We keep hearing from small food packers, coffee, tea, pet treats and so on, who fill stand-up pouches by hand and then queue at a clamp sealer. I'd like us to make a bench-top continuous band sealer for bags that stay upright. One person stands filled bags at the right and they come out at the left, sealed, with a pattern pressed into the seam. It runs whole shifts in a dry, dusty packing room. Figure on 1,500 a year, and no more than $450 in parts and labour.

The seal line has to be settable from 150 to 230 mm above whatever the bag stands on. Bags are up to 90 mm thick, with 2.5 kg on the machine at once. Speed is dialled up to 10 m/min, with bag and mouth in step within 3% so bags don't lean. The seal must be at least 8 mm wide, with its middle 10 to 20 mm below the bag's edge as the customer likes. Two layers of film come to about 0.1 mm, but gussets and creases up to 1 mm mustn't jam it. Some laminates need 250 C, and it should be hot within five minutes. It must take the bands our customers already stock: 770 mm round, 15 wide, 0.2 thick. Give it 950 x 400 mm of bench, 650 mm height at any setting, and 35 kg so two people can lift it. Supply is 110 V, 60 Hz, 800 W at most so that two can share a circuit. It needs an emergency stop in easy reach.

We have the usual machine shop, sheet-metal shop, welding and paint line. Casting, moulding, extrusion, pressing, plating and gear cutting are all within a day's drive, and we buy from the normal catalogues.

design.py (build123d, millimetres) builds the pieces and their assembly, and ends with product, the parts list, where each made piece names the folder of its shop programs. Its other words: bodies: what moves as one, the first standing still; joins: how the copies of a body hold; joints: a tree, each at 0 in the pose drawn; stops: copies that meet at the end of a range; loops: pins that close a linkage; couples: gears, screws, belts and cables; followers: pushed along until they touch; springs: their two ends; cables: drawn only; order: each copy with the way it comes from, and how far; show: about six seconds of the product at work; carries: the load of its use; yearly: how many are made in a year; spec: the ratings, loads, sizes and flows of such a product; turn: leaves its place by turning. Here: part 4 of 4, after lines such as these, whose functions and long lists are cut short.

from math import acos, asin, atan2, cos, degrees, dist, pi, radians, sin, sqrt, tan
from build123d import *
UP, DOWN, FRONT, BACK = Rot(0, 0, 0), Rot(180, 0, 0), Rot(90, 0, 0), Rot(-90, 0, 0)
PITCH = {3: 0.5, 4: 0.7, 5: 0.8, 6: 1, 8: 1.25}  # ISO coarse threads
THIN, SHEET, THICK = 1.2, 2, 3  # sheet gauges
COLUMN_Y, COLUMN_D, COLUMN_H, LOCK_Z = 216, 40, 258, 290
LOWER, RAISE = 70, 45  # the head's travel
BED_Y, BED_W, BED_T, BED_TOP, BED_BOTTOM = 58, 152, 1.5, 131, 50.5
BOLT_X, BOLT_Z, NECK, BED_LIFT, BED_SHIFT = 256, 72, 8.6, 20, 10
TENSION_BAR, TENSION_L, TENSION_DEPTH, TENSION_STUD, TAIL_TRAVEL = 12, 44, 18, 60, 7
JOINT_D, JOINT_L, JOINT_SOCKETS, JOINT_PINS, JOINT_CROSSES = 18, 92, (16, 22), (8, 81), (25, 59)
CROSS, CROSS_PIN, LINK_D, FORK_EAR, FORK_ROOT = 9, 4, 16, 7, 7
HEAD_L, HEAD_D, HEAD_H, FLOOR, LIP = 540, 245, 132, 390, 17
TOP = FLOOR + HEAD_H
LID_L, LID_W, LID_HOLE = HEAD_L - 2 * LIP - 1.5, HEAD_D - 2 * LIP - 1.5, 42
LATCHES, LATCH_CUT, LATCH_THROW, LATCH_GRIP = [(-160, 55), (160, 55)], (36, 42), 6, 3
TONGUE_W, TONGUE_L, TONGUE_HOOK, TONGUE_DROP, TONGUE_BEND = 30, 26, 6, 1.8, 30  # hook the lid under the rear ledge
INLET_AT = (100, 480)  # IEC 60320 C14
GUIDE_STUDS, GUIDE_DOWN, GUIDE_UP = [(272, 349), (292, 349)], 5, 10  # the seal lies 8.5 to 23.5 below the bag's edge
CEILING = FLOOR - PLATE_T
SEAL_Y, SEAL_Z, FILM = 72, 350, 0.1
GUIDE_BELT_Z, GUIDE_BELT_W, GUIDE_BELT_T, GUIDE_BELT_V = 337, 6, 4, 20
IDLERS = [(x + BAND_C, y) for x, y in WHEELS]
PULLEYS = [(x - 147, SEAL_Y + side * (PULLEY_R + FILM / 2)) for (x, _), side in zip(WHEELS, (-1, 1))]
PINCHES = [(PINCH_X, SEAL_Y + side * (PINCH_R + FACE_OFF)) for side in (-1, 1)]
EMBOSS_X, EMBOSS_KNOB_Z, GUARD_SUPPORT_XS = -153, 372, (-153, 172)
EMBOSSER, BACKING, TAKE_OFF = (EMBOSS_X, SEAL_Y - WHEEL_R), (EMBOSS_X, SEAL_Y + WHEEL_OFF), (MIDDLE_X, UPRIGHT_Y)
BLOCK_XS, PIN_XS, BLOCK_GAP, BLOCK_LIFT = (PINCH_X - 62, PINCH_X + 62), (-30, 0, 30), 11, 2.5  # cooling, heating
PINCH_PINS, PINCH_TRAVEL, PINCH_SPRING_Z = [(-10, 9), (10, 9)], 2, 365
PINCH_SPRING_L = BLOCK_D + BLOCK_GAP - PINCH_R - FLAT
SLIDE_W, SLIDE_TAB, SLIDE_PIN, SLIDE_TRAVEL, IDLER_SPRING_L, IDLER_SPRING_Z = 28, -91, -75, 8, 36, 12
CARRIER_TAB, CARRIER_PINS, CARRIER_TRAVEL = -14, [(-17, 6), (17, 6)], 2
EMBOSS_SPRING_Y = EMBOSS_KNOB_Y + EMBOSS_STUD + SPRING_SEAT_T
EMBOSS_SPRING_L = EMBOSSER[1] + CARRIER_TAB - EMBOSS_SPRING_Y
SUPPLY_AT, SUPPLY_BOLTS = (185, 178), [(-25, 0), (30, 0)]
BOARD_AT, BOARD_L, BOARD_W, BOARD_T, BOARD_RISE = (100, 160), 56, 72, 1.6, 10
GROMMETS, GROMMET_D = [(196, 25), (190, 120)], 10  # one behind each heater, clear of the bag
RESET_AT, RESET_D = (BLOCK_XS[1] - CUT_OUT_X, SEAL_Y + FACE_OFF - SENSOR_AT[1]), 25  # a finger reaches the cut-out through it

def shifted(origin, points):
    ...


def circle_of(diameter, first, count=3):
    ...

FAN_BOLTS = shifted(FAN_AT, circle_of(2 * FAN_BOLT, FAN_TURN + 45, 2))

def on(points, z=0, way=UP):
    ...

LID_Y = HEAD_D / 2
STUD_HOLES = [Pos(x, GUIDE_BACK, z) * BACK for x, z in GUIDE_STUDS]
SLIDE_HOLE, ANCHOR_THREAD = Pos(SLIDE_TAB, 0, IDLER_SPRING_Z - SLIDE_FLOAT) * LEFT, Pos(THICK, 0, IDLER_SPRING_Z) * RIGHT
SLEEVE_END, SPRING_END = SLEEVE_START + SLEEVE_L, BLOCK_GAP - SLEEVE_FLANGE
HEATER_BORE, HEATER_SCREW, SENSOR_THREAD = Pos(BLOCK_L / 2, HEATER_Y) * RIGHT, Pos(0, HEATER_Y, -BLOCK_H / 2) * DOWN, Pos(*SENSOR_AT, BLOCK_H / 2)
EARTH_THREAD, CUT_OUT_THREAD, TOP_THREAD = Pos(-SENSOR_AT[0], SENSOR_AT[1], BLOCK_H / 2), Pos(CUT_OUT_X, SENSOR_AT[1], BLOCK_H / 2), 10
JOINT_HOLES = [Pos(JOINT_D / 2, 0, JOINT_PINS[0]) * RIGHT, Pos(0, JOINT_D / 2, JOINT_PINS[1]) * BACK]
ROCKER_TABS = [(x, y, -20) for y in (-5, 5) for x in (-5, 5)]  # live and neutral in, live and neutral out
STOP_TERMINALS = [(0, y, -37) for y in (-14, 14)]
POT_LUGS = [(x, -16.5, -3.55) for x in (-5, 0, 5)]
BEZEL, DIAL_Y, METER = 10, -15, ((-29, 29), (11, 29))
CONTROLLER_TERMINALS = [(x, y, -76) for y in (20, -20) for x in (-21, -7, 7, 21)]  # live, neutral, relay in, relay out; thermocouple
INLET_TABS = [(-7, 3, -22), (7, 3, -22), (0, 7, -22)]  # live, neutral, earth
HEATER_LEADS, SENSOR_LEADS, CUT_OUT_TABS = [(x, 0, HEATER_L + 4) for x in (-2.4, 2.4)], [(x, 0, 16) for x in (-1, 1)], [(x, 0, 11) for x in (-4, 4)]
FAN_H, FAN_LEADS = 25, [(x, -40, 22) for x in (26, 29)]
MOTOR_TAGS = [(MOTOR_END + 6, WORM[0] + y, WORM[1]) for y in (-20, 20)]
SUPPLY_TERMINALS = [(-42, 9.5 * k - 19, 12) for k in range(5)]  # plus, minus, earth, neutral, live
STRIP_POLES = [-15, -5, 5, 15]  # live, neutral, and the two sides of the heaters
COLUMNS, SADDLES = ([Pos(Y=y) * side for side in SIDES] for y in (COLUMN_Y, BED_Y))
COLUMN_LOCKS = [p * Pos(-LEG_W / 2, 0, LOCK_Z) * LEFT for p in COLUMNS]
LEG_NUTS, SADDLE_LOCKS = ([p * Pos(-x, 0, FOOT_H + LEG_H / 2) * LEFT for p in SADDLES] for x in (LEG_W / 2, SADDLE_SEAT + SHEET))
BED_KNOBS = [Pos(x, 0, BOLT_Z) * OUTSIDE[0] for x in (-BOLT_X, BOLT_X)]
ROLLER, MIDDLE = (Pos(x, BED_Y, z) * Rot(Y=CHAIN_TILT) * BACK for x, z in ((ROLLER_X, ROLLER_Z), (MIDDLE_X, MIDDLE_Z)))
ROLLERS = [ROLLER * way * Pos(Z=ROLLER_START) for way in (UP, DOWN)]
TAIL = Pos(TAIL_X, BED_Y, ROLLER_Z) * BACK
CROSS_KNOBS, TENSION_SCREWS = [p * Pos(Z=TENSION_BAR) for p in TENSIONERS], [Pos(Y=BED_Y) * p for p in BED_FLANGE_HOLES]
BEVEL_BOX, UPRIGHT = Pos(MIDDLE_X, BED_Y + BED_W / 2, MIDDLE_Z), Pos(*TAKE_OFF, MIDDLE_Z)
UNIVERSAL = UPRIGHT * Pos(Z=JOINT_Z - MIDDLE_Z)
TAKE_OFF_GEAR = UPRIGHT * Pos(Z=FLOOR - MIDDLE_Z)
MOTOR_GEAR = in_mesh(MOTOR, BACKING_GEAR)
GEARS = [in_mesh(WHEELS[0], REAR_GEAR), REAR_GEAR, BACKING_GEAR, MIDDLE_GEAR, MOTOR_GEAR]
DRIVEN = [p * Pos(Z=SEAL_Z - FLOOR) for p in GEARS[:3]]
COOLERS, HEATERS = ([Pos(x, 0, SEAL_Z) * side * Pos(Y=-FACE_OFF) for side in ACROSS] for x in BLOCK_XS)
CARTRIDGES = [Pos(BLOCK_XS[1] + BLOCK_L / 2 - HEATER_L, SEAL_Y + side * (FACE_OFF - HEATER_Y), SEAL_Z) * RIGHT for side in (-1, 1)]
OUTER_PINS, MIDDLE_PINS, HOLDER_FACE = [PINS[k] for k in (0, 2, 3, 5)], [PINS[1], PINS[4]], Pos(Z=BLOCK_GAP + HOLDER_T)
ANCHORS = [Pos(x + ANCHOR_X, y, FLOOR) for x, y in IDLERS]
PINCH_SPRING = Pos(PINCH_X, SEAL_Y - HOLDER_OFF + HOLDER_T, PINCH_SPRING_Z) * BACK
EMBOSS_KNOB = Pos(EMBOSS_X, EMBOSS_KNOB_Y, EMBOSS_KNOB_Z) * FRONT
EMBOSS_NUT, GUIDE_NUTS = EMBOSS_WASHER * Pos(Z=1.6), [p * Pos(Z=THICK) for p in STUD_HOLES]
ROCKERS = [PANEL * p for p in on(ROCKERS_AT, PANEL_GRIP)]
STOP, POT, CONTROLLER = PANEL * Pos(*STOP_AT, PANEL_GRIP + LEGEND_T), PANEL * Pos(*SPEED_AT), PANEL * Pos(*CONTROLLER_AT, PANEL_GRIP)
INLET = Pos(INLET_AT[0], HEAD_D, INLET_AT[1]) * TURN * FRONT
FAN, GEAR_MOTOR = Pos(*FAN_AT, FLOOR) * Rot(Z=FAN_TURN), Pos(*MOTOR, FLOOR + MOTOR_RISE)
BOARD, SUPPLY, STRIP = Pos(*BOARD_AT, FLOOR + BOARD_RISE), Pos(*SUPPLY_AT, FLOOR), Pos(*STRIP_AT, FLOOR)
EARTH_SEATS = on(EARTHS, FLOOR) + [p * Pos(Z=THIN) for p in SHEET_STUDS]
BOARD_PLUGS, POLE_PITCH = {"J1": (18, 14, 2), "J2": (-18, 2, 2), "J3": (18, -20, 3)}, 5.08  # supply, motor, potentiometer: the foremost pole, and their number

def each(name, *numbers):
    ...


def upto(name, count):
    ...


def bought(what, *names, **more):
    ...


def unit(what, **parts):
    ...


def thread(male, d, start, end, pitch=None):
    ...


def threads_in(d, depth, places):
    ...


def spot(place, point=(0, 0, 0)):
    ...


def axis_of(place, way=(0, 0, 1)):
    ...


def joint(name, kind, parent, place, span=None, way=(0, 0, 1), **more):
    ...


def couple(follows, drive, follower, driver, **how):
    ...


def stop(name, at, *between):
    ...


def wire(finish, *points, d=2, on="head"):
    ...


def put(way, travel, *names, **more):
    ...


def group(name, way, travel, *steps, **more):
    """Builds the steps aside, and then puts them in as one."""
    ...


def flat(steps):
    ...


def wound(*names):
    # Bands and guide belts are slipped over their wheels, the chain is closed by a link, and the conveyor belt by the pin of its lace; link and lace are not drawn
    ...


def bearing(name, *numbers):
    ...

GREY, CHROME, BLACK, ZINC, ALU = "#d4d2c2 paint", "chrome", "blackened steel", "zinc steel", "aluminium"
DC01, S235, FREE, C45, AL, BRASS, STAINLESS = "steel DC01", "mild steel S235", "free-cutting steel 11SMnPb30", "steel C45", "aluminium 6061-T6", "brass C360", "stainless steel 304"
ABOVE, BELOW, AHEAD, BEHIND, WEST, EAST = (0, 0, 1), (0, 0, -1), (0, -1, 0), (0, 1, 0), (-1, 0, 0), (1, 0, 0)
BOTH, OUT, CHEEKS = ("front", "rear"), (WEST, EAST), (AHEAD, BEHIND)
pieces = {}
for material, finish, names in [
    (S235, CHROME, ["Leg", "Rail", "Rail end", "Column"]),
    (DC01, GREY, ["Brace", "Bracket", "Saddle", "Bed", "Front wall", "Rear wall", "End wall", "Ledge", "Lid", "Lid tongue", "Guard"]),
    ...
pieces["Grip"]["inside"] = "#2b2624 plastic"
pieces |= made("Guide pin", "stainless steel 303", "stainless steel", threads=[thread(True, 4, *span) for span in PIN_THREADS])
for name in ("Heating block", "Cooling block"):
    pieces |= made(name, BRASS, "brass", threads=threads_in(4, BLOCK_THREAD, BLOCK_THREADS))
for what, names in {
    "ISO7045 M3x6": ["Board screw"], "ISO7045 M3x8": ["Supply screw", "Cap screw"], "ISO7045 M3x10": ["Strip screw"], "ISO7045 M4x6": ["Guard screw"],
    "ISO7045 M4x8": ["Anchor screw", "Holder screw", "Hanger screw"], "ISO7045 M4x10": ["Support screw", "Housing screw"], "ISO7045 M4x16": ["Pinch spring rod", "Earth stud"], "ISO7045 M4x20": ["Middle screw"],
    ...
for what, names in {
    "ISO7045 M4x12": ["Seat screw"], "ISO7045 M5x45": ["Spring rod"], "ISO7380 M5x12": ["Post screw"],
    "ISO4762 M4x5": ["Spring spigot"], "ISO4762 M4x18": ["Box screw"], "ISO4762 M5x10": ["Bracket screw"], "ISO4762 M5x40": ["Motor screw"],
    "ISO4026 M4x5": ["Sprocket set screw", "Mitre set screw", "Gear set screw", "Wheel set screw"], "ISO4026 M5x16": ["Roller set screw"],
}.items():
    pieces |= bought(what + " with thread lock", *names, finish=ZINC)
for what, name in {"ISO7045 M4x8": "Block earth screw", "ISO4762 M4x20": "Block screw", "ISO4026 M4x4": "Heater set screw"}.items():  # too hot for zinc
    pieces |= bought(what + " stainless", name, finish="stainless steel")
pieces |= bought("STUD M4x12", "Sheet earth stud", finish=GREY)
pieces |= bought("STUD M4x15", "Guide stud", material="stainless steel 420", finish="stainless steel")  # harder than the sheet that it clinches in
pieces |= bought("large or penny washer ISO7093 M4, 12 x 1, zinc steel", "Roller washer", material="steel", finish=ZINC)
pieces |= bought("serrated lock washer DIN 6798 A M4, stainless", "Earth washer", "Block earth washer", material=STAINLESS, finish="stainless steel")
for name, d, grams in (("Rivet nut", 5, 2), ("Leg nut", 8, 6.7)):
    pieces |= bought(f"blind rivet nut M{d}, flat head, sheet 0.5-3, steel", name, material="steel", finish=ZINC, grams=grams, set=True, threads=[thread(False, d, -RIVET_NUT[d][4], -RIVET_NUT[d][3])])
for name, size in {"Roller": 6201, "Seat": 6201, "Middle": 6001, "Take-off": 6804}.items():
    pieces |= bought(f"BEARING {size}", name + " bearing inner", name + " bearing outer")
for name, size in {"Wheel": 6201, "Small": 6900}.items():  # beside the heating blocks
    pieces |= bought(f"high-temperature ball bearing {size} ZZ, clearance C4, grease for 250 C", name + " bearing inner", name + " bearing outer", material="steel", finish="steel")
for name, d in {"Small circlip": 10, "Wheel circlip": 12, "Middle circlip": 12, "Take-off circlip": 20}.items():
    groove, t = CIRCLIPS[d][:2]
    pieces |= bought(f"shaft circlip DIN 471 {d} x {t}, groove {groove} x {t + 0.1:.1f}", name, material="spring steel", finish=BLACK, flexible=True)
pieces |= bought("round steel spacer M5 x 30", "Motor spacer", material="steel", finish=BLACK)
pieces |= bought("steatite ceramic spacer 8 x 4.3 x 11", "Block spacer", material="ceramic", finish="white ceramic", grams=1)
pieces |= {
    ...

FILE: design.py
    **unit("enclosed power supply 24 V 75 W, 3.2 A, constant-current limit, 99 x 97 x 30, input 85 to 264 V", Power_supply=("aluminium", ALU, 250, *threads_in(3, 3, on(SUPPLY_BOLTS, 0, DOWN)))),
    **unit("mains axial fan 80 x 80 x 25, 110 V 12 W", Fan_frame=("aluminium", "black paint", 143), Fan_rotor=("pa6", "dark grey plastic", 87)),
    **unit("cartridge heater 12 x 95, 110 V 300 W", Heater=(STAINLESS, "stainless steel", 45)),
    **unit("screw-in thermocouple type K, M6", Thermocouple=(STAINLESS, "stainless steel", 8, thread(True, 6, 0, -8))),
    **bought("ceramic thermal cut-out 350 C, 10 A, hand reset, M6 stud", "Thermal cut-out", material="ceramic", finish="white ceramic", grams=9, threads=[thread(True, 6, 0, -6)]),
    **unit("terminal strip, 4 poles at 10 mm, 450 V", Terminal_strip=("pa6", "white plastic", 14)),
    **unit("IEC appliance inlet C14, 10 A, with fuse 8 A, snap-in, 1.2 mm panel", Mains_inlet=("pa6", "black plastic", 17)),

    **unit("lit rocker switch 31 x 25, cut-out 28.5 x 22, 2-pole, 16 A, 110 V", Switch_housing=("pa66", "black plastic", 11),
           Power_rocker=("pc", "#d3141e plastic, lit", 4), Heat_rocker=("pc", "#ee8418 plastic, lit", 4), Fan_rocker=("pc", "#0c8468 plastic, lit", 4)),
    **unit("emergency stop button 22 mm, 40 mm head, twist release, 1 NC 10 A, with legend", Stop_body=("pa6", "#b9a06a plastic", 14, thread(True, 22, -13, -0.5, 1.5)), Stop_head=("pa6", "#ea2430 plastic", 14),
           Stop_nut=("pa6", "grey plastic", 4, thread(False, 22, 0, 6, 1.5)), Stop_contacts=("pa6", "grey plastic", 17), Stop_legend=("pvc", "#e2ab10 plastic", 1)),
    **unit("rotary potentiometer 16 mm, 100k linear, D shaft 20, M7", Potentiometer_body=("steel", ZINC, 6.5, thread(True, 7, 1, 7, 0.75)), Potentiometer_shaft=("aluminium", ALU, 1.6),
           Potentiometer_nut=("brass", "nickel", 0.8, thread(False, 7, 2, 4.5, 0.75))),
    **unit("control knob for shaft 6 mm D, 19 x 20, skirt 25, grey", Speed_knob=("abs", "#8e9298 plastic", 5)),
    **unit("analogue panel temperature controller 72 x 72, 0 to 300 C, 110 V 3 W, relay output 10 A, LED lamps", Controller_case=("abs", "#b3ad92 plastic", 200), Controller_face=("aluminium", "#bdbcc2 paint", 4),
           Controller_meter=("abs", "white plastic", 3), Controller_lamp=("pc", "#3a1c1c plastic, lit", 0.1), Controller_dial=("abs", "black plastic", 8),
           Controller_dial_cap=("aluminium", "#e4e4e8 paint", 0.3), Controller_clamp=("abs", "grey plastic", 9)),
}

SHAFT_BODIES = ["front wheel", "rear wheel", "backing wheel", "intermediate gear"]
BLOCK_BODIES, HEATER_BODIES = ["cooling block", "heating block"], ["heating block", "head"]
bodies = {
    "stand": upto("Leg", 2),
    "saddles": upto("Saddle", 2) + upto("Saddle glide", 2),
    "conveyor": ["Bed-1", "Rating plate-1", "Table-1", "Chain-1", "Conveyor belt-1", "Bevel box-1", *upto("Rivet", 4), *upto("Table screw", 6), *upto("Roller washer", 4), *upto("Roller screw", 4),
                 *upto("Middle screw", 3), *upto("Middle nut", 3), *upto("Box washer", 3), *upto("Box screw", 3), *upto("Cap screw", 6), *upto("Bed washer", 4),
                 *flat([upto(name, 2) for name in ("Bed bolt", "Bed spacer", "Roller seat", "Roller bearing outer", "Middle seat", "Middle bearing outer", "Box plug", "Box cap")])],
    "drive roller": ["Roller shaft-1", "Sprocket-1", "Sprocket set screw-1", *upto("Drive roller", 2), *upto("Roller set screw", 2), *upto("Roller bearing inner", 2)],
    "tail": ["Tail axle-1", *upto("Tension block", 2), *each("Roller bearing inner", 3, 4)],
    "tail roller": ["Tail roller-1", *each("Roller bearing outer", 3, 4)],
    "middle shaft": ["Middle shaft-1", "Sprocket-2", "Sprocket set screw-2", "Mitre gear-2", "Mitre set screw-2", *upto("Middle bearing inner", 2), *upto("Middle circlip", 3)],
    "upright shaft": ["Upright shaft-1", "Mitre gear-1", "Mitre set screw-1", "Lower yoke-1", "Spring pin-1"],
    "lower cross": ["Joint cross-1"], "joint link": ["Joint link-1"], "upper cross": ["Joint cross-2"],
    "hexagon shaft": ["Hexagon shaft-1", "Upper yoke-1", "Spring pin-2"],
    "head": flat([upto(name, count) for count, names in {
        1: ["Mechanism plate", "Gear motor", "Embossing spring", "Pinch spring", "Pinch spring rod", "Pinch post", "Thermal cut-out", "Guard", "Guide hanger", "Fan frame", "Power supply", "Speed board",
            "Holder", "Rear holder", "Motor bush", "Embossing washer", "Reset grommet", "Terminal strip", "Sheet earth stud", "Front wall", "Rear wall", "Warning label", "Mains inlet", "Panel", "Panel foil", "Stop legend", "Stop body", "Stop nut", "Stop contacts",
            "Potentiometer body", "Potentiometer nut", "Controller case", "Controller face", "Controller meter", "Controller clamp"],
        2: ["Bracket", "Bracket foot", "Take-off bearing outer", "Spring anchor", "Spring rod", "Idler spring", "Pulley post", "Sealing band", "Guide belt", "Slide screw", "Guard support", "Guard washer",
            "Guard screw", "Hanger washer", "Hanger screw", "Fan washer", "Fan screw", "Supply washer", "Supply screw", "Strip screw", "End wall", "Ledge", "Grip", "Controller lamp", "Grommet", "Cable tie"],
        3: ["Motor spacer", "Motor screw", "Switch housing", "Earth stud"],
        4: ["Bracket screw", "Anchor washer", "Anchor screw", "Earth washer", "Earth nut", "Holder screw", "Block spring", "Tab ramp", "Block spacer", "Block screw", "Support screw", "Standoff", "Board screw",
            "Housing nut", "Housing screw", "Panel nut", "Panel screw", "Shoulder screw", "Tracking screw", "Tracking nut", "Guide sleeve"],
        5: ["Bearing seat"], 8: ["Seat bearing outer"], 20: ["Seat screw"]}.items() for name in names])
    + each("Post screw", 5, 6, 7) + each("Small bearing inner", 2, 3, 4) + each("Small circlip", 2, 3, 4) + ["Cooling block-2", "Heating block-2", "Heater-2", "Heater set screw-2", "Block earth washer-2", "Block earth screw-2"]
    + each("Earth washer", 6, 7, 8, 9) + each("Earth nut", 6, 7, 8, 9),
    "motor": ["Motor shaft-1", "Gear-5", "Gear set screw-5"],
    **{name: [f"Gear-{k}", f"Gear set screw-{k}", *each("Seat bearing inner", 2 * k - 1, 2 * k)] for k, name in enumerate(SHAFT_BODIES, 1)},
    "take-off gear": ["Take-off gear-1", "Take-off circlip-1", *upto("Take-off bearing inner", 2)],
    "carrier": ["Carrier-1", "Embossing post-1", "Spring spigot-1", "Wheel bearing inner-3", "Wheel circlip-3", "Post screw-3"],
    "pinch slide": ["Pinch slide-1", "Sprung post-1", "Small bearing inner-1", "Small circlip-1", "Post screw-4"],
    "embossing wheel": ["Embossing wheel-1", "Wheel bearing outer-3"],
    "embossing knob": ["Embossing knob-1", "Embossing knob cap-1", "Spring seat-1"],  # the seat rides loose on the stud and doesn't turn with it
    "embossing nut": ["Embossing nut-1"], "feed guide": ["Feed guide-1", *upto("Guide stud", 2)],
    "fan": ["Fan rotor-1"], "power": ["Power rocker-1"], "heat": ["Heat rocker-1"], "fan switch": ["Fan rocker-1"], "emergency stop": ["Stop head-1"],
    "speed": ["Potentiometer shaft-1", "Speed knob-1"], "temperature": ["Controller dial-1", "Controller dial cap-1"],
    "lid": ["Lid-1", *upto("Lid tongue", 2), *upto("Latch body", 2), "Sheet earth stud-2", *each("Earth washer", 5, 10), *each("Earth nut", 5, 10)],
}
bodies["intermediate gear"] += ["Intermediate shaft-1"]
bodies["backing wheel"] += ["Wheel shaft-3", "Wheel set screw-3", "Backing hub-1", "Tyre-3"]
LOCKS, SHIFT_LOCKS, BED_LOCKS, GUIDE_LOCKS = ({f"{side} {name}": 180 for side in ("left", "right")} for name in ("column knob", "saddle knob", "bed knob", "guide nut"))
LID_HEEL, LID_TILT, LID_DRAW = Pos(0, LID_Y + LID_W / 2, TOP - THIN), 4.7, TONGUE_HOOK + 2
BACKED_OFF = 360 * TAIL_TRAVEL / PITCH[5]
TAIL_LOCKS = {f"{side} {name}": turn for side in BOTH for name, turn in (("cross knob", 180), ("tension screw", BACKED_OFF))}
joints = [  # head, saddles and conveyor are set one at a time, in any position of the other two
    joint("head", "slide", "stand", COLUMNS[0] * Pos(Z=LOCK_Z), [-LOWER, RAISE], after=LOCKS | {"saddles": 0, "conveyor": 0}, holds_by=["Bracket-1", "Clamp washer-1"]),
    joint("saddles", "slide", "stand", SADDLE_LOCKS[0], [-BED_SHIFT, BED_SHIFT], (0, 1, 0), after=SHIFT_LOCKS | {"head": 0, "conveyor": 0}, holds_by=["Saddle-1", "Leg washer-1"]),
    joint("conveyor", "slide", "saddles", Pos(-BOLT_X, BED_Y, BOLT_Z), [0, BED_LIFT], after=BED_LOCKS | {"head": 0, "saddles": 0}, holds_by=["Bed washer-1", "Saddle-1"]),
    *[joint(name, "hinge", "conveyor", place) for name, place in (("upright shaft", UPRIGHT), ("middle shaft", MIDDLE), ("drive roller", ROLLER))],
    joint("tail", "slide", "conveyor", TAIL, [-TAIL_TRAVEL, 0], EAST, after=TAIL_LOCKS, holds_by=["Tension block-1", "Bed-1"]),  # it goes 5 further as the belt stretches
    joint("tail roller", "hinge", "tail", TAIL),
    *[joint(name, "hinge", "head", place) for name, place in (("motor", MOTOR_GEAR), *zip(SHAFT_BODIES, GEARS), ("take-off gear", TAKE_OFF_GEAR), ("fan", FAN))],
    joint("hexagon shaft", "slide", "take-off gear", TAKE_OFF_GEAR),
    joint("upper cross", "hinge", "hexagon shaft", UNIVERSAL * Pos(Z=JOINT_CROSSES[1]), way=EAST),
    joint("joint link", "hinge", "upper cross", UNIVERSAL * Pos(Z=JOINT_CROSSES[1]), way=BEHIND),
    joint("lower cross", "hinge", "joint link", UNIVERSAL * Pos(Z=JOINT_CROSSES[0]), way=BEHIND),
    joint("feed guide", "slide", "head", Pos(STUD_HOLES[0].position), [-GUIDE_DOWN, GUIDE_UP], after=GUIDE_LOCKS, holds_by=["Feed guide-1", "Guide hanger-1"]),
    joint("carrier", "slide", "head", Pos(*EMBOSSER, CEILING), [-CARRIER_TRAVEL, 0], BEHIND),
    joint("pinch slide", "slide", "head", Pos(*PINCHES[0], CEILING), [-PINCH_TRAVEL, 0], BEHIND),
    joint("embossing wheel", "hinge", "carrier", Pos(*EMBOSSER, SEAL_Z)),
    joint("embossing knob", "screw", "head", EMBOSS_KNOB, [-1080, 1080], pitch=PITCH[6], after={"embossing nut": 1260}, holds_by=["Embossing nut-1", "Embossing washer-1"]),
    joint("embossing nut", "screw", "embossing knob", EMBOSS_NUT, [0, 1260], pitch=PITCH[6]),
    *[joint(name, "hinge", "head", place * Pos(Z=1.1), [-16, 0], EAST) for name, place in zip(("power", "heat", "fan switch"), ROCKERS)],
    joint("emergency stop", "slide", "head", STOP, [0, 5], BELOW),
    joint("speed", "hinge", "head", POT, [-150, 150], BELOW),
    joint("temperature", "hinge", "head", CONTROLLER * Pos(Y=DIAL_Y), [-135, 135], BELOW),
    # Tilted on its heel, the lid is drawn forward off the ledge and laid aside on its earth lead; the joint is the tilt alone
    joint("lid", "hinge", "head", LID_HEEL, [0, LID_TILT], WEST, after={"left latch": LATCH_THROW, "right latch": LATCH_THROW}, holds_by="hand"),
]
# The roller seats, the pulley posts, the rear pinch post and the tracking screws are set and locked, and have no joint
# Pinch slide, carrier and idler slides run in food-grade grease for 250 C, on the plate and under their screws; gears, chain and hexagon shaft are greased too
loops = [{"between": ["lower cross", "upright shaft"], "at": spot(UNIVERSAL, (side * (CROSS + JOINT_D) / 4, 0, JOINT_CROSSES[0])), "axis": list(EAST)} for side in (-1, 1)]  # a trunnion in each ear of the yoke
couples = [
    couple("backing wheel", "motor", "Gear-3", "Gear-5", ratio=-1), couple("rear wheel", "motor", "Gear-2", "Gear-5", ratio=-1),
    couple("front wheel", "rear wheel", "Gear-1", "Gear-2", ratio=-1), couple("intermediate gear", "backing wheel", "Gear-4", "Gear-3", ratio=-1),
    couple("take-off gear", "intermediate gear", "Take-off gear-1", "Gear-4", ratio=-1),
    couple("middle shaft", "upright shaft", "Mitre gear-2", "Mitre gear-1", ratio=1), couple("drive roller", "middle shaft", "Sprocket-1", "Sprocket-2", belt="Chain-1"),
    couple("tail roller", "drive roller", "Tail roller-1", "Drive roller-1", belt="Conveyor belt-1"), couple("embossing wheel", "backing wheel", "Embossing wheel-1", "Tyre-3", friction=True),
]
stops = [
    stop("head", -LOWER, "Bracket-1", "Lock knob-1"), stop("head", RAISE, "Bracket-1", "Lock knob-1"),
    *[stop("saddles", at, "Saddle-1", "Lock knob-3") for at in (-BED_SHIFT, BED_SHIFT)],
    stop("conveyor", 0, "Bed bolt-1", "Saddle-1"), stop("conveyor", BED_LIFT, "Bed bolt-1", "Saddle-1"),
    stop("tail", -TAIL_TRAVEL, "Tension screw-1", "Bed-1"), stop("tail", 0, "Tail roller-1", "Conveyor belt-1"),
    *[stop("pinch slide", at, "Pinch slide-1", "Shoulder screw-3") for at in (-PINCH_TRAVEL, 0)],
    stop("carrier", -CARRIER_TRAVEL, "Carrier-1", "Shoulder screw-1"), stop("carrier", 0, "Embossing wheel-1", "Tyre-3"),
    *[stop("feed guide", at, "Guide stud-1", "Guide hanger-1") for at in (-GUIDE_DOWN, GUIDE_UP)],
    stop("lid", 0, "Lid-1", "Ledge-1"), stop("lid", LID_TILT, "Lid tongue-1", "Ledge-2"),
]
springs = [{"copy": "Embossing spring-1", "from": ["embossing knob", [EMBOSS_X, EMBOSS_SPRING_Y, EMBOSS_KNOB_Z]], "to": ["carrier", [EMBOSS_X, EMBOSS_SPRING_Y + EMBOSS_SPRING_L, EMBOSS_KNOB_Z]]}]
springs += [{"copy": "Pinch spring-1", "from": ["head", spot(PINCH_SPRING)], "to": ["pinch slide", spot(PINCH_SPRING, (0, 0, PINCH_SPRING_L))]}]
springs += [{"copy": f"Block spring-{k + 1}", "from": [BLOCK_BODIES[k // 2], spot(p)], "to": ["head", spot(p, (0, 0, SPRING_END))]} for k, p in enumerate(OUTER_PINS)]
followers = []
for k, (side, hand, block) in enumerate(zip(BOTH, ("left", "right"), BLOCK_BODIES)):
    n, pins = k + 1, range(3 * k + 1, 3 * k + 4)
    bodies[f"{side} wheel"] += [f"Wheel shaft-{n}", f"Wheel set screw-{n}", f"Driving wheel-{n}", f"Tyre-{n}"]
    bodies |= {
        f"{side} slide": [f"{name}-{n}" for name in ("Idler slide", "Idler post", "Wheel bearing inner", "Wheel circlip", "Post screw")],
        f"{side} idler": [f"Idler wheel-{n}", f"Wheel bearing outer-{n}"],
        f"{side} pinch roller": [f"Pinch roller-{n}", f"Small bearing outer-{n}"],
        f"{side} pulley": [f"Guide pulley-{n}", f"Small bearing outer-{n + 2}"],
        block: [f"{block.capitalize()}-1", *each("Guide pin", *pins), *each("Gap nut", *pins, *[p + 6 for p in pins])],
        f"{block} tab": [f"Lift tab-{n}"],
        f"{hand} column knob": [f"Lock knob-{n}", f"Lock knob cap-{n}"],
        f"{hand} saddle knob": [f"Lock knob-{n + 2}", f"Lock knob cap-{n + 2}"],
        f"{hand} bed knob": [f"Bed knob-{n}", f"Bed knob cap-{n}"],
        f"{side} cross knob": [f"Cross knob-{n}"],
        f"{side} tension screw": [f"Tension screw-{n}"],
        f"{hand} latch": [f"Latch bolt-{n}"],
        f"{hand} guide nut": [f"Guide nut-{n}"],
    }
    joints += [
        joint(f"{side} slide", "slide", "head", Pos(*IDLERS[k], FLOOR), [-SLIDE_TRAVEL, 0], EAST),
        joint(f"{side} idler", "hinge", f"{side} slide", Pos(*IDLERS[k], SEAL_Z)),
        joint(f"{side} pinch roller", "hinge", ("pinch slide", "head")[k], Pos(*PINCHES[k], SEAL_Z)),
        joint(f"{side} pulley", "hinge", "head", Pos(*PULLEYS[k], GUIDE_BELT_Z)),
        joint(block, "slide", "head", MIDDLE_PINS[k], [0, BLOCK_LIFT]),
        joint(f"{block} tab", "hinge", block, MIDDLE_PINS[k] * HOLDER_FACE, [0, 90], BELOW),
        joint(f"{hand} column knob", "screw", "stand", COLUMN_LOCKS[k], [0, 180], pitch=PITCH[8]),
        joint(f"{hand} saddle knob", "screw", "stand", SADDLE_LOCKS[k], [0, 180], pitch=PITCH[8]),
        joint(f"{hand} bed knob", "screw", "conveyor", BED_KNOBS[k], [0, 180], pitch=PITCH[8]),
        joint(f"{side} cross knob", "screw", "tail", CROSS_KNOBS[k], [0, 180], pitch=PITCH[6]),
        joint(f"{side} tension screw", "screw", "tail", TENSION_SCREWS[k], [0, BACKED_OFF], pitch=PITCH[5]),
        joint(f"{hand} latch", "slide", "lid", Pos(*LATCHES[k], TOP), [0, LATCH_THROW], BEHIND),
        joint(f"{hand} guide nut", "screw", "feed guide", GUIDE_NUTS[k], [0, 180], pitch=PITCH[4]),
    ]
    couples += [
        couple(f"{side} idler", f"{side} wheel", f"Idler wheel-{n}", f"Tyre-{n}", belt=f"Sealing band-{n}"),
        couple(f"{side} pinch roller", f"{side} wheel", f"Pinch roller-{n}", f"Tyre-{n}", belt=f"Sealing band-{n}"),
        couple(f"{side} pulley", f"{side} wheel", f"Guide pulley-{n}", f"Driving wheel-{n}", belt=f"Guide belt-{n}"),
    ]
    stops += [
        stop(f"{side} slide", -SLIDE_TRAVEL, f"Idler slide-{n}", f"Slide screw-{n}"), stop(f"{side} slide", 0, f"Idler wheel-{n}", f"Sealing band-{n}"),
        stop(block, 0, f"Gap nut-{pins[0]}", f"Guide sleeve-{2 * n - 1}"), stop(block, BLOCK_LIFT, f"Guide pin-{pins[0]}", f"Guide sleeve-{2 * n - 1}"),
        stop(f"{block} tab", 0, f"Lift tab-{n}", f"Tab ramp-{2 * n - 1}"), stop(f"{block} tab", 90, f"Lift tab-{n}", f"Gap nut-{pins[2]}"),
    ]
    springs += [{"copy": f"Idler spring-{n}", "from": ["head", spot(ANCHORS[k] * ANCHOR_THREAD)], "to": [f"{side} slide", spot(ANCHORS[k] * ANCHOR_THREAD, (0, 0, IDLER_SPRING_L))]}]
    followers += [{"joint": block, "between": [f"Lift tab-{n}", f"Tab ramp-{2 * n}"], "toward": -1}]
bodies["heating block"] += ["Heater-1", "Heater set screw-1", "Block earth washer-1", "Block earth screw-1", "Thermocouple-1"]  # the cut-out guards the other block


def pressed(name, numbers, on_shaft, in_seat):
    # Journals are drawn at their nominal size: ground ones are k5, turned ones a push fit against a shoulder
    return [[f"{name} bearing {ring}-{k}", mate, "press"] for k in numbers for ring, mate in (("inner", on_shaft), ("outer", in_seat))]

joins = [
    *pressed("Roller", (3, 4), "Tail axle-1", "Tail roller-1"), *pressed("Wheel", (3,), "Embossing post-1", "Embossing wheel-1"),
    *pressed("Take-off", (1, 2), "Take-off gear-1", "Bearing seat-5"),
    *[j for k, shaft in enumerate([*upto("Wheel shaft", 3), "Intermediate shaft-1"], 1) for j in pressed("Seat", (2 * k - 1, 2 * k), shaft, f"Bearing seat-{k}")],
    *[[f"Panel nut-{k}", "Front wall-1", "press"] for k in (1, 2, 3, 4)],
    *[[f"Switch housing-{k}", "Panel-1", "snap"] for k in (1, 2, 3)],
    ["Spring pin-1", "Upright shaft-1", "press"], ["Spring pin-2", "Hexagon shaft-1", "press"],
    *[[f"Tyre-{k}", wheel, "glue"] for k, wheel in enumerate([*upto("Driving wheel", 2), "Backing hub-1"], 1)],  # neutral-curing (alkoxy) silicone adhesive
    *[[f"Rivet nut-{k + 1}", f"Column-{k // 2 + 1}", "stake"] for k in range(4)],
    *[[f"Guide sleeve-{k}", "Holder-1", "press"] for k in (1, 2, 3, 4)], ["Motor bush-1", "Mechanism plate-1", "press"],
    ["Sheet earth stud-1", "Rear wall-1", "press"], ["Sheet earth stud-2", "Lid-1", "press"], ["Mains inlet-1", "Rear wall-1", "snap"],
    ["Panel foil-1", "Panel-1", "glue"], ["Warning label-1", "Front wall-1", "glue"], ["Speed knob-1", "Potentiometer shaft-1", "press"],
    ["Controller clamp-1", "Controller case-1", "press"],  # it ratchets along the case
    *[[f"Controller {a}", f"Controller {b}-1", "glue"] for a, b in (("meter-1", "case"), ("dial cap-1", "dial"), ("lamp-1", "face"), ("lamp-2", "face"))],  # fixed as the unit is sold
]
for n, wall in ((1, "Front wall-1"), (2, "Rear wall-1")):
    joins += [
        *pressed("Roller", (n,), "Roller shaft-1", f"Roller seat-{n}"), *pressed("Middle", (n,), "Middle shaft-1", f"Middle seat-{n}"),
        *pressed("Wheel", (n,), f"Idler post-{n}", f"Idler wheel-{n}"), *pressed("Small", (n,), ("Sprung post-1", "Pinch post-1")[n - 1], f"Pinch roller-{n}"),
        *pressed("Small", (n + 2,), f"Pulley post-{n}", f"Guide pulley-{n}"),
        [f"Column-{n}", f"Leg-{n}", "weld"], [f"Rail end-{n}", "Rail-1", "weld"], [f"Bracket-{n}", f"Bracket foot-{n}", "weld"],  # TIG
        *[[end, wall, "weld"] for end in upto("End wall", 2)], [f"Ledge-{n}", wall, "weld"],  # TIG at the corners, spot welds on the ledges
        *[[nut, wall, "press"] for nut in each("Housing nut", 2 * n - 1, 2 * n)],
        [f"Box plug-{n}", "Bevel box-1", "press"],  # it grips by ribs that are drawn as a plain skirt
        [f"Lid tongue-{n}", "Lid-1", "weld"], [f"Leg nut-{n}", f"Leg-{n}", "stake"], [f"Guide stud-{n}", "Feed guide-1", "press"],
        [f"Grip-{n}", f"End wall-{n}", "snap"], [f"Latch body-{n}", "Lid-1", "snap"],
        [f"Saddle glide-{n}", f"Saddle-{n}", "glue"], [f"Clamp washer-{n}", f"Clamp nut-{n}", "glue"], [f"Leg washer-{n}", f"Leg nut-{n}", "glue"],  # their own acrylic adhesive; the load presses them on
        *[[name, "Bed-1", "glue"] for name in each("Bed washer", 2 * n - 1, 2 * n)],  # acrylic adhesive, likewise
    ]

# Wiring: fuse, emergency stop, power switch, then the three branches from the terminal strip
inlet, stop_, supply, controller, motor, fan, pot = ([spot(place, p) for p in points] for place, points in (
    (INLET, INLET_TABS), (STOP, STOP_TERMINALS), (SUPPLY, SUPPLY_TERMINALS), (CONTROLLER, CONTROLLER_TERMINALS), (GEAR_MOTOR, MOTOR_TAGS), (FAN, FAN_LEADS), (POT, POT_LUGS)))
power, heat, air = ([spot(place, p) for p in ROCKER_TABS] for place in ROCKERS)
strip, earth = [spot(STRIP, (x, 6, 7)) for x in STRIP_POLES], [spot(p, (0, 0, 5)) for p in EARTH_SEATS]  # inlet, blocks, bonding, housing, lid
pads = {name: [spot(BOARD, (x, y + POLE_PITCH * k, BOARD_T)) for k in range(poles)] for name, (x, y, poles) in BOARD_PLUGS.items()}
cut_out, sensor = ([spot(place, p) for p in points] for place, points in ((HEATERS[1] * CUT_OUT_THREAD, CUT_OUT_TABS), (HEATERS[0] * SENSOR_THREAD, SENSOR_LEADS)))
loom, high, rearward = [(75, 110, 492), (70, 205, 492)], (215, 110, 470), [(175, 122, 418), (150, 135, 435), (120, 205, 440)]
reset_rim = shifted(RESET_AT, circle_of(RESET_D - 7, 75, 12))


def through_plate(x, y):
    return (x, y, CEILING - 6), (x, y, FLOOR + 12), (x, y, FLOOR + 24)


def from_block(n, k):
    """A lead rises behind its own block, and is tied above that block's grommet."""
    return (GROMMETS[n][0] - 10, (CARTRIDGES[n].position.Y + GROMMETS[n][1]) / 2 + 2 * k - 2, SEAL_Z + 20), *through_plate(*shifted(GROMMETS[n], circle_of(3, 0, 5))[k])


def over(point):
    return point[0], point[1], FLOOR + 45


def behind(point):
    return point[0], point[1] + 22, point[2]


cables = [  # those that go to the blocks are glass-braided
    wire("brown", inlet[0], loom[0], behind(stop_[0]), stop_[0]), wire("brown", stop_[1], behind(stop_[1]), behind(power[0]), power[0]),
    wire("blue", inlet[1], loom[0], behind(power[1]), power[1]),
    wire("green", inlet[2], (INLET_AT[0], 203, 460), earth[0]), wire("green", earth[3], over(earth[2]), earth[2]),
    *[wire("green", end, over(end), *way, over(earth[2]), earth[2]) for end, way in ((supply[2], []), ((*FAN_BOLTS[0], FLOOR + FAN_H + 4), loom))],
    wire("green", earth[4], (-110, 215, 480), (-60, 220, 430), (20, 220, 440), earth[3], on="lid"),  # long enough to lay the lid aside
    *[wire(colour, tabs[k + first], behind(tabs[k + first]), *loom, over(strip[k]), strip[k]) for k, colour in enumerate(("brown", "blue")) for tabs, first in ((power, 2), (heat, 0), (air, 0))],
    *[wire(colour, strip[k], over(strip[k]), over(supply[4 - k]), supply[4 - k]) for k, colour in enumerate(("brown", "blue"))],
    *[wire("black", air[2 + k], behind(air[2 + k]), over(fan[k]), fan[k]) for k in (0, 1)],
    *[wire(colour, heat[2 + k], behind(heat[2 + k]), (155, 100, 485), behind(controller[k]), controller[k]) for k, colour in enumerate(("brown", "blue"))],
    wire("brown", controller[0], behind(controller[0]), behind(controller[2]), controller[2]),
    wire("white", cut_out[0], *through_plate(*reset_rim[0]), high, behind(controller[3]), controller[3], d=1.8),
    wire("white", cut_out[1], *through_plate(*reset_rim[1]), *rearward[1:], over(strip[2]), strip[2], d=1.8),
    wire("blue", controller[1], behind(controller[1]), loom[1], over(strip[3]), strip[3]),
    *[wire("white", spot(place, lead), *from_block(n, 1 + k), *rearward, over(strip[2 + k]), strip[2 + k], d=1.8, on=HEATER_BODIES[n]) for n, place in enumerate(CARTRIDGES) for k, lead in enumerate(HEATER_LEADS)],
    *[wire("white", sensor[k], *from_block(0, 3 + k), (160, 40, 420), (155, 95, 430), behind(controller[4 + k]), controller[4 + k], d=1, on="heating block") for k in (0, 1)],
    *[wire("green", spot(block * EARTH_THREAD, (3, 0, 4)), *from_block(n, 0), *rearward, earth[1], d=1.8, on=body) for n, (block, body) in enumerate(zip(HEATERS, HEATER_BODIES))],
    *[wire(colour, a, over(a), over(b), b) for ends in ((supply, pads["J1"]), (motor, pads["J2"])) for colour, a, b in zip(("red", "black"), *ends)],
    *[wire("yellow", a, behind(a), over(b), b, d=1.2) for a, b in zip(pot[::-1], pads["J3"])],  # clockwise is faster
]


def radial(name, places, first=1):
    """Set screws, each along its own axis."""
    return [put(axis_of(p, EAST), 25, f"{name}-{k}") for k, p in enumerate(places, first)]


def hanging(name, wheel, post, kind, k, screw_number):
    return [*group(name, BELOW, 60, put(ABOVE, 20, wheel), put(BELOW, 20, bearing(kind, k)), put(ABOVE, 50, post), put(BELOW, 10, f"{kind} circlip-{k}")), put(ABOVE, 20, f"Post screw-{screw_number}")]


def seat_nuts(way, *numbers):
    return {"put": each("Housing nut", *numbers), "path": [[0, 0, 5], [0, 30 * way[1], 0]]}


def earth_stud(k, outside, inside):
    return [put(outside, 15, f"Sheet earth stud-{k}"), [put(inside, 15, f"Earth {name}-{k + first}") for first in (3, 8) for name in ("washer", "nut")]]


def latch_in(k):
    return put((0, cos(radians(15)), sin(radians(15))), 40, f"Latch body-{k + 1}", f"Latch bolt-{k + 1}", turn={"at": [LATCHES[k][0], LATCHES[k][1] - 26, TOP], "axis": list(EAST), "angle": 15})


stand_steps = [
    put(ABOVE, 50, "Leg-1"), put(ABOVE, 20, "Column-1"),
    group("rail", EAST, 30, put(ABOVE, 30, "Rail-1"), [put(way, 20, f"Rail end-{k}") for k, way in enumerate(OUT, 1)]),
    group("right side", EAST, 30, put(ABOVE, 50, "Leg-2"), put(ABOVE, 20, "Column-2")),
    [put(way, 20, f"Leg {name}-{k}") for k, way in enumerate(OUT, 1) for name in ("nut", "washer")], put(AHEAD, 45, each("Foot nut", 1, 3)), put(BEHIND, 45, each("Foot nut", 2, 4)), put(BELOW, 25, upto("Foot", 4)), put(AHEAD, 40, upto("Rail spacer", 2)),
    put(EAST, 15, each("Rivet nut", 1, 2)), put(WEST, 15, each("Rivet nut", 3, 4)), put(BEHIND, 60, "Brace-1"),
    [[put(way, 35, f"Rail screw-{k}"), put(OUT[2 - k], 20, each("Brace screw", 2 * k - 1, 2 * k)),
      put(ABOVE, 270, f"Column liner-{k}"), group(f"clamp nut {k}", ABOVE, 80, put(ABOVE, 20, f"Clamp nut-{k}"), put(way, 10, f"Clamp washer-{k}")),
      group(f"bracket {k}", ABOVE, 200, put(ABOVE, 20, f"Bracket-{k}"), put(ABOVE, 20, f"Bracket foot-{k}")),
      put(way, 25, f"Lock knob-{k}", f"Lock knob cap-{k}")] for k, way in enumerate(OUT, 1)],
]
drive_shaft_steps = [  # pinned at the bench, with each yoke in a vee block
    put(ABOVE, 20, "Upright shaft-1"),
    group("jointed shaft", ABOVE, 25, put(ABOVE, 20, "Hexagon shaft-1"), put(BELOW, 30, "Lower yoke-1", "Joint link-1", "Upper yoke-1", upto("Joint cross", 2)), put(axis_of(UNIVERSAL * JOINT_HOLES[1]), 25, "Spring pin-2")),
    put(axis_of(UNIVERSAL * JOINT_HOLES[0]), 25, "Spring pin-1"),
]
conveyor_steps = [
    put(ABOVE, 90, "Bed-1"), put(AHEAD, 10, "Rating plate-1"), put(AHEAD, 10, upto("Rivet", 4)), put(BEHIND, 10, upto("Bed washer", 2)), put(AHEAD, 10, each("Bed washer", 3, 4)),
    group("middle shaft", BELOW, 90, put(ABOVE, 20, "Middle shaft-1"), put(AHEAD, 90, "Sprocket-2"), radial("Sprocket set screw", [MIDDLE], 2), put(BEHIND, 45, "Middle circlip-1"),
          [group(f"middle seat {k}", way, 50, put(way, 20, f"Middle seat-{k}"), put(way, 20, bearing("Middle", k))) for k, way in enumerate(CHEEKS, 1)], put(BEHIND, 35, each("Middle circlip", 2, 3))),
    put(AHEAD, 25, upto("Middle screw", 3)), put(BEHIND, 10, upto("Middle nut", 3)),
    group("bevel box", BEHIND, 40, put(ABOVE, 70, "Bevel box-1"), put(EAST, 50, "Mitre gear-1"), put(ABOVE, 15, "Box cap-1"), put(BELOW, 15, "Box cap-2"),
          put(ABOVE, 15, upto("Cap screw", 3)), put(BELOW, 15, each("Cap screw", 4, 5, 6)), group("drive shaft", ABOVE, 80, drive_shaft_steps), radial("Mitre set screw", [UPRIGHT]),
          {"put": ["Mitre gear-2"], "path": [[0, -6, 0], [50, 0, 0]]}),
    [{"put": [f"Box washer-{k}"], "path": [[0, -10, 0], [aside, 0, 0], [0, 0, -90]]} for k, aside in enumerate((25, -10, 10), 1)],
    put(AHEAD, 25, upto("Box screw", 3)), radial("Mitre set screw", [MIDDLE], 2), [put(way, 15, f"Box plug-{k}") for k, way in enumerate(OUT, 1)],
    group("drive roller", BELOW, 100, put(ABOVE, 20, "Roller shaft-1"), put(BEHIND, 100, "Sprocket-1"), radial("Sprocket set screw", [ROLLER]),
          [put(way, 70, f"Drive roller-{k}") for k, way in enumerate(CHEEKS, 1)], radial("Roller set screw", ROLLERS),
          [group(f"roller seat {k}", way, 20, put(way, 20, f"Roller seat-{k}"), put(way, 20, bearing("Roller", k))) for k, way in enumerate(CHEEKS, 1)]),
    wound("Chain-1"),
    group("tail roller", ABOVE, 70, put(ABOVE, 60, "Tail roller-1"), put(AHEAD, 20, bearing("Roller", 3)), put(BEHIND, 160, "Tail axle-1"), put(BEHIND, 20, bearing("Roller", 4))),
    [[put(way, 10, each("Roller washer", 2 * k - 1, 2 * k)), put(way, 20, each("Roller screw", 2 * k - 1, 2 * k)), put(way, 20, f"Tension block-{k}"), put(way, 30, f"Cross knob-{k}")] for k, way in enumerate(CHEEKS, 1)],
    wound("Conveyor belt-1"), put(EAST, 65, upto("Tension screw", 2)), put(ABOVE, 30, "Table-1"), put(AHEAD, 12, upto("Table screw", 3)), put(BEHIND, 12, each("Table screw", 4, 5, 6)),
    put(BELOW, 40, upto("Bed spacer", 2)), [group(f"saddle {k}", BELOW, 60, put(ABOVE, 20, f"Saddle-{k}"), put(BELOW, 45, f"Saddle glide-{k}")) for k in (1, 2)],
    put(BEHIND, 170, upto("Bed bolt", 2)), [put(AHEAD, 20, f"Bed knob-{k}", f"Bed knob cap-{k}") for k in (1, 2)],
]
housing_steps = [
    put(ABOVE, 20, "Front wall-1"), seat_nuts(BEHIND, 1, 2), put(BEHIND, 30, upto("Panel nut", 4)), put(BEHIND, 30, "Ledge-1"), put(BEHIND, 30, upto("End wall", 2)),
    group("rear wall", BEHIND, 30, put(ABOVE, 20, "Rear wall-1"), seat_nuts(AHEAD, 3, 4), put(AHEAD, 30, "Ledge-2")), earth_stud(1, BEHIND, AHEAD),
    [put(way, 20, f"Grip-{k}") for k, way in enumerate(OUT, 1)], put(BEHIND, 40, "Mains inlet-1"),
    put(AHEAD, 10, "Panel-1", "Warning label-1"), put(AHEAD, 10, upto("Panel screw", 4)), put(AHEAD, 10, "Panel foil-1"),
    [put(AHEAD, 40, f"Switch housing-{k}", f"{name} rocker-1") for k, name in enumerate(("Power", "Heat", "Fan"), 1)],
    put(AHEAD, 10, "Stop legend-1"), put(AHEAD, 20, "Stop body-1", "Stop head-1"), put(BEHIND, 20, "Stop nut-1"), put(BEHIND, 20, "Stop contacts-1"),
    {"put": ["Potentiometer body-1", "Potentiometer shaft-1"], "path": [[0, 60, 0], [0, 0, -70]]}, put(AHEAD, 25, "Potentiometer nut-1"), put(AHEAD, 25, "Speed knob-1"),
    put(AHEAD, 95, [f"Controller {name}-1" for name in ("case", "face", "meter", "dial", "dial cap")], upto("Controller lamp", 2)), put(BEHIND, 90, "Controller clamp-1"),
]
head_steps = [
    put(ABOVE, 20, "Mechanism plate-1"), put(BELOW, 20, "Motor bush-1"),
    # Each shaft is pressed into one bearing, with a tube behind its inner ring; the second bearing follows, by both rings, with the shaft's end on the anvil
    [group(f"seat {k}", BELOW, 40, put(ABOVE, 30, f"Bearing seat-{k}"), put(BELOW, 20, bearing("Seat", 2 * k)), put(BELOW, 70, shaft), put(ABOVE, 40, bearing("Seat", 2 * k - 1)))
     for k, shaft in enumerate([*upto("Wheel shaft", 3), "Intermediate shaft-1"], 1)],
    group("seat 5", BELOW, 15, put(ABOVE, 30, "Bearing seat-5"), put(ABOVE, 20, bearing("Take-off", 1))), put(ABOVE, 15, upto("Seat screw", 20)),
    put(ABOVE, 40, "Take-off gear-1"), put(BELOW, 20, bearing("Take-off", 2)), put(BELOW, 10, "Take-off circlip-1"),
    [group(f"tyre {k}", BELOW, 45, put(ABOVE, 20, wheel), put(ABOVE, 25, f"Tyre-{k}")) for k, wheel in enumerate([*upto("Driving wheel", 2), "Backing hub-1"], 1)], radial("Wheel set screw", DRIVEN),
    [[put(ABOVE, 30, f"Gear-{k}"), radial("Gear set screw", [GEARS[k - 1]], k)] for k in (4, 3, 2, 1)],
    group("holder", BELOW, 20, put(ABOVE, 20, "Holder-1"), put(BEHIND, 20, upto("Guide sleeve", 4))), put(BELOW, 20, "Rear holder-1"), put(BELOW, 12, upto("Holder screw", 4)), put(AHEAD, 10, upto("Tab ramp", 4)),
    put(BELOW, 50, "Pinch slide-1"), put(BELOW, 50, each("Shoulder screw", 3, 4)), hanging("pinch roller 1", "Pinch roller-1", "Sprung post-1", "Small", 1, 4),
    put(EAST, 120, "Pinch spring-1"), put(AHEAD, 20, "Pinch spring rod-1"),
    [group(f"front {name.lower()}", BEHIND, 19, put(ABOVE, 20, f"{name}-1"), put(AHEAD, 10, each("Guide pin", 3 * k + 1, 3 * k + 2, 3 * k + 3)), put(AHEAD, 25, each("Block spring", 2 * k + 1, 2 * k + 2)), more)
     for k, (name, more) in enumerate((("Cooling block", []), ("Heating block", [put(EAST, 100, "Heater-1"), put(BELOW, 10, "Heater set screw-1"), put(ABOVE, 12, "Thermocouple-1", "Block earth washer-1"), put(ABOVE, 12, "Block earth screw-1")])))],
    put(AHEAD, 10, upto("Lift tab", 2)), put(AHEAD, 10, upto("Gap nut", 6)), put(AHEAD, 10, each("Gap nut", *range(7, 13))),
    put(BELOW, 25, upto("Block spacer", 4)), put(BELOW, 30, "Cooling block-2"),
    group("rear heating block", BELOW, 45, put(ABOVE, 20, "Heating block-2"), put(EAST, 100, "Heater-2"), put(BELOW, 10, "Heater set screw-2"),
          put(ABOVE, 12, "Thermal cut-out-1", "Block earth washer-2"), put(ABOVE, 12, "Block earth screw-2")), put(BEHIND, 25, upto("Block screw", 4)),
    put(BELOW, 30, "Guide hanger-1"), put(BELOW, 10, upto("Hanger washer", 2)), put(BELOW, 15, upto("Hanger screw", 2)),
    group("feed guide", AHEAD, 15, put(ABOVE, 20, "Feed guide-1"), put(AHEAD, 20, upto("Guide stud", 2))), put(BEHIND, 15, upto("Guide nut", 2)),
    [group(f"tracking screw {k}", BELOW, 15, put(ABOVE, 20, f"Tracking screw-{k}"), put(ABOVE, 15, f"Tracking nut-{k}")) for k in (1, 2, 3, 4)],
    put(ABOVE, 25, upto("Idler slide", 2), upto("Grommet", 2), "Reset grommet-1"), put(ABOVE, 15, upto("Slide screw", 2)),
    put(ABOVE, 25, upto("Spring anchor", 2)), put(ABOVE, 25, upto("Anchor washer", 4)), put(ABOVE, 25, upto("Anchor screw", 4)), put(ABOVE, 25, upto("Idler spring", 2)), put(WEST, 47, upto("Spring rod", 2)),
    put(ABOVE, 30, "Fan frame-1", "Fan rotor-1"), put(ABOVE, 10, upto("Fan washer", 2)), put(ABOVE, 35, upto("Fan screw", 2)),
    put(ABOVE, 35, upto("Motor spacer", 3)),
    group("motor", ABOVE, 50, put(ABOVE, 20, "Gear motor-1", "Motor shaft-1"), put(BELOW, 45, "Gear-5"), radial("Gear set screw", [MOTOR_GEAR], 5)), put(BELOW, 45, upto("Motor screw", 3)),
    [[hanging(f"idler {k}", f"Idler wheel-{k}", f"Idler post-{k}", "Wheel", k, k), hanging(f"pulley {k}", f"Guide pulley-{k}", f"Pulley post-{k}", "Small", k + 2, k + 5)] for k in (1, 2)],
    hanging("pinch roller 2", "Pinch roller-2", "Pinch post-1", "Small", 2, 5),
    put(BELOW, 50, "Carrier-1"), put(BELOW, 15, upto("Shoulder screw", 2)), put(AHEAD, 10, "Spring spigot-1"),
    put(AHEAD, 20, "Embossing spring-1"), put(AHEAD, 20, "Spring seat-1"), put(AHEAD, 35, upto("Guard support", 2)), put(BELOW, 70, upto("Support screw", 4)),
    group("embossing knob", AHEAD, 40, put(ABOVE, 20, "Embossing knob-1", "Embossing knob cap-1"), put(BEHIND, 30, "Embossing nut-1"), put(BEHIND, 30, "Embossing washer-1")),
    hanging("embosser", "Embossing wheel-1", "Embossing post-1", "Wheel", 3, 3),
    put(ABOVE, 35, "Power supply-1", "Terminal strip-1", upto("Standoff", 4)), put(BELOW, 20, upto("Supply washer", 2), upto("Earth stud", 3)), put(BELOW, 20, upto("Supply screw", 2)),
    put(ABOVE, 20, "Speed board-1", upto("Earth washer", 3)), put(ABOVE, 20, upto("Board screw", 4), upto("Strip screw", 2), upto("Earth nut", 3)),
    put(ABOVE, 20, each("Earth washer", 6, 7, 8), upto("Cable tie", 2)), put(ABOVE, 20, each("Earth nut", 6, 7, 8)),
    group("housing", ABOVE, 100, housing_steps), put(BELOW, 15, upto("Housing screw", 4)),
    [wound(name) for name in upto("Sealing band", 2) + upto("Guide belt", 2)],
    put(BELOW, 65, "Guard-1"), put(AHEAD, 10, upto("Guard washer", 2)), put(AHEAD, 8, upto("Guard screw", 2)),
]

product = {
    "name": "Vertical continuous band sealer",
    "yearly": 1500,
    "pieces": pieces, "bodies": bodies, "joins": joins, "joints": joints, "stops": stops, "loops": loops, "couples": couples, "followers": followers, "springs": springs, "cables": cables,
    "order": flat([
        stand_steps, group("conveyor", ABOVE, 60, conveyor_steps), [put(way, 25, f"Lock knob-{k}", f"Lock knob cap-{k}") for k, way in enumerate(OUT, 3)],
        group("head", ABOVE, 210, head_steps), put(BELOW, 15, upto("Bracket screw", 4)),
        {"group": "lid", "steps": flat([put(ABOVE, 20, "Lid-1"), put(BELOW, 20, upto("Lid tongue", 2)), earth_stud(2, ABOVE, BELOW)])},
        {"put": ["@lid"], "turn": {"at": spot(LID_HEEL), "axis": list(WEST), "angle": LID_TILT}, "path": [[0, -LID_DRAW, 0], [0, 0, 30]]}, latch_in(0), latch_in(1),
    ]),
    "show": [{"move": {name: 180 for name in LOCKS}, "seconds": 0.4}, {"move": {"head": -40, "saddles": 0, "conveyor": 0}, "seconds": 1}, {"move": {name: 0 for name in LOCKS}, "seconds": 0.4},
             {"move": {"power": -16, "heat": -16, "fan switch": -16, "temperature": 45, "speed": 120}, "seconds": 0.7}, {"light": True, "seconds": 0.3},
             {"move": {"motor": 1680, "fan": 7200}, "seconds": 3.5, "steady": True}],
    "carries": [{"on": ["Bed-1"], "newtons": 30}],
    "spec": {"size": [841, 356, 528], "loads": [{"joint": "motor", "newton_metres": 3}], "volts": 110, "watts": 690, "hot": {"Heater-1": 300, "Heater-2": 300}, "rpm": 80},
}
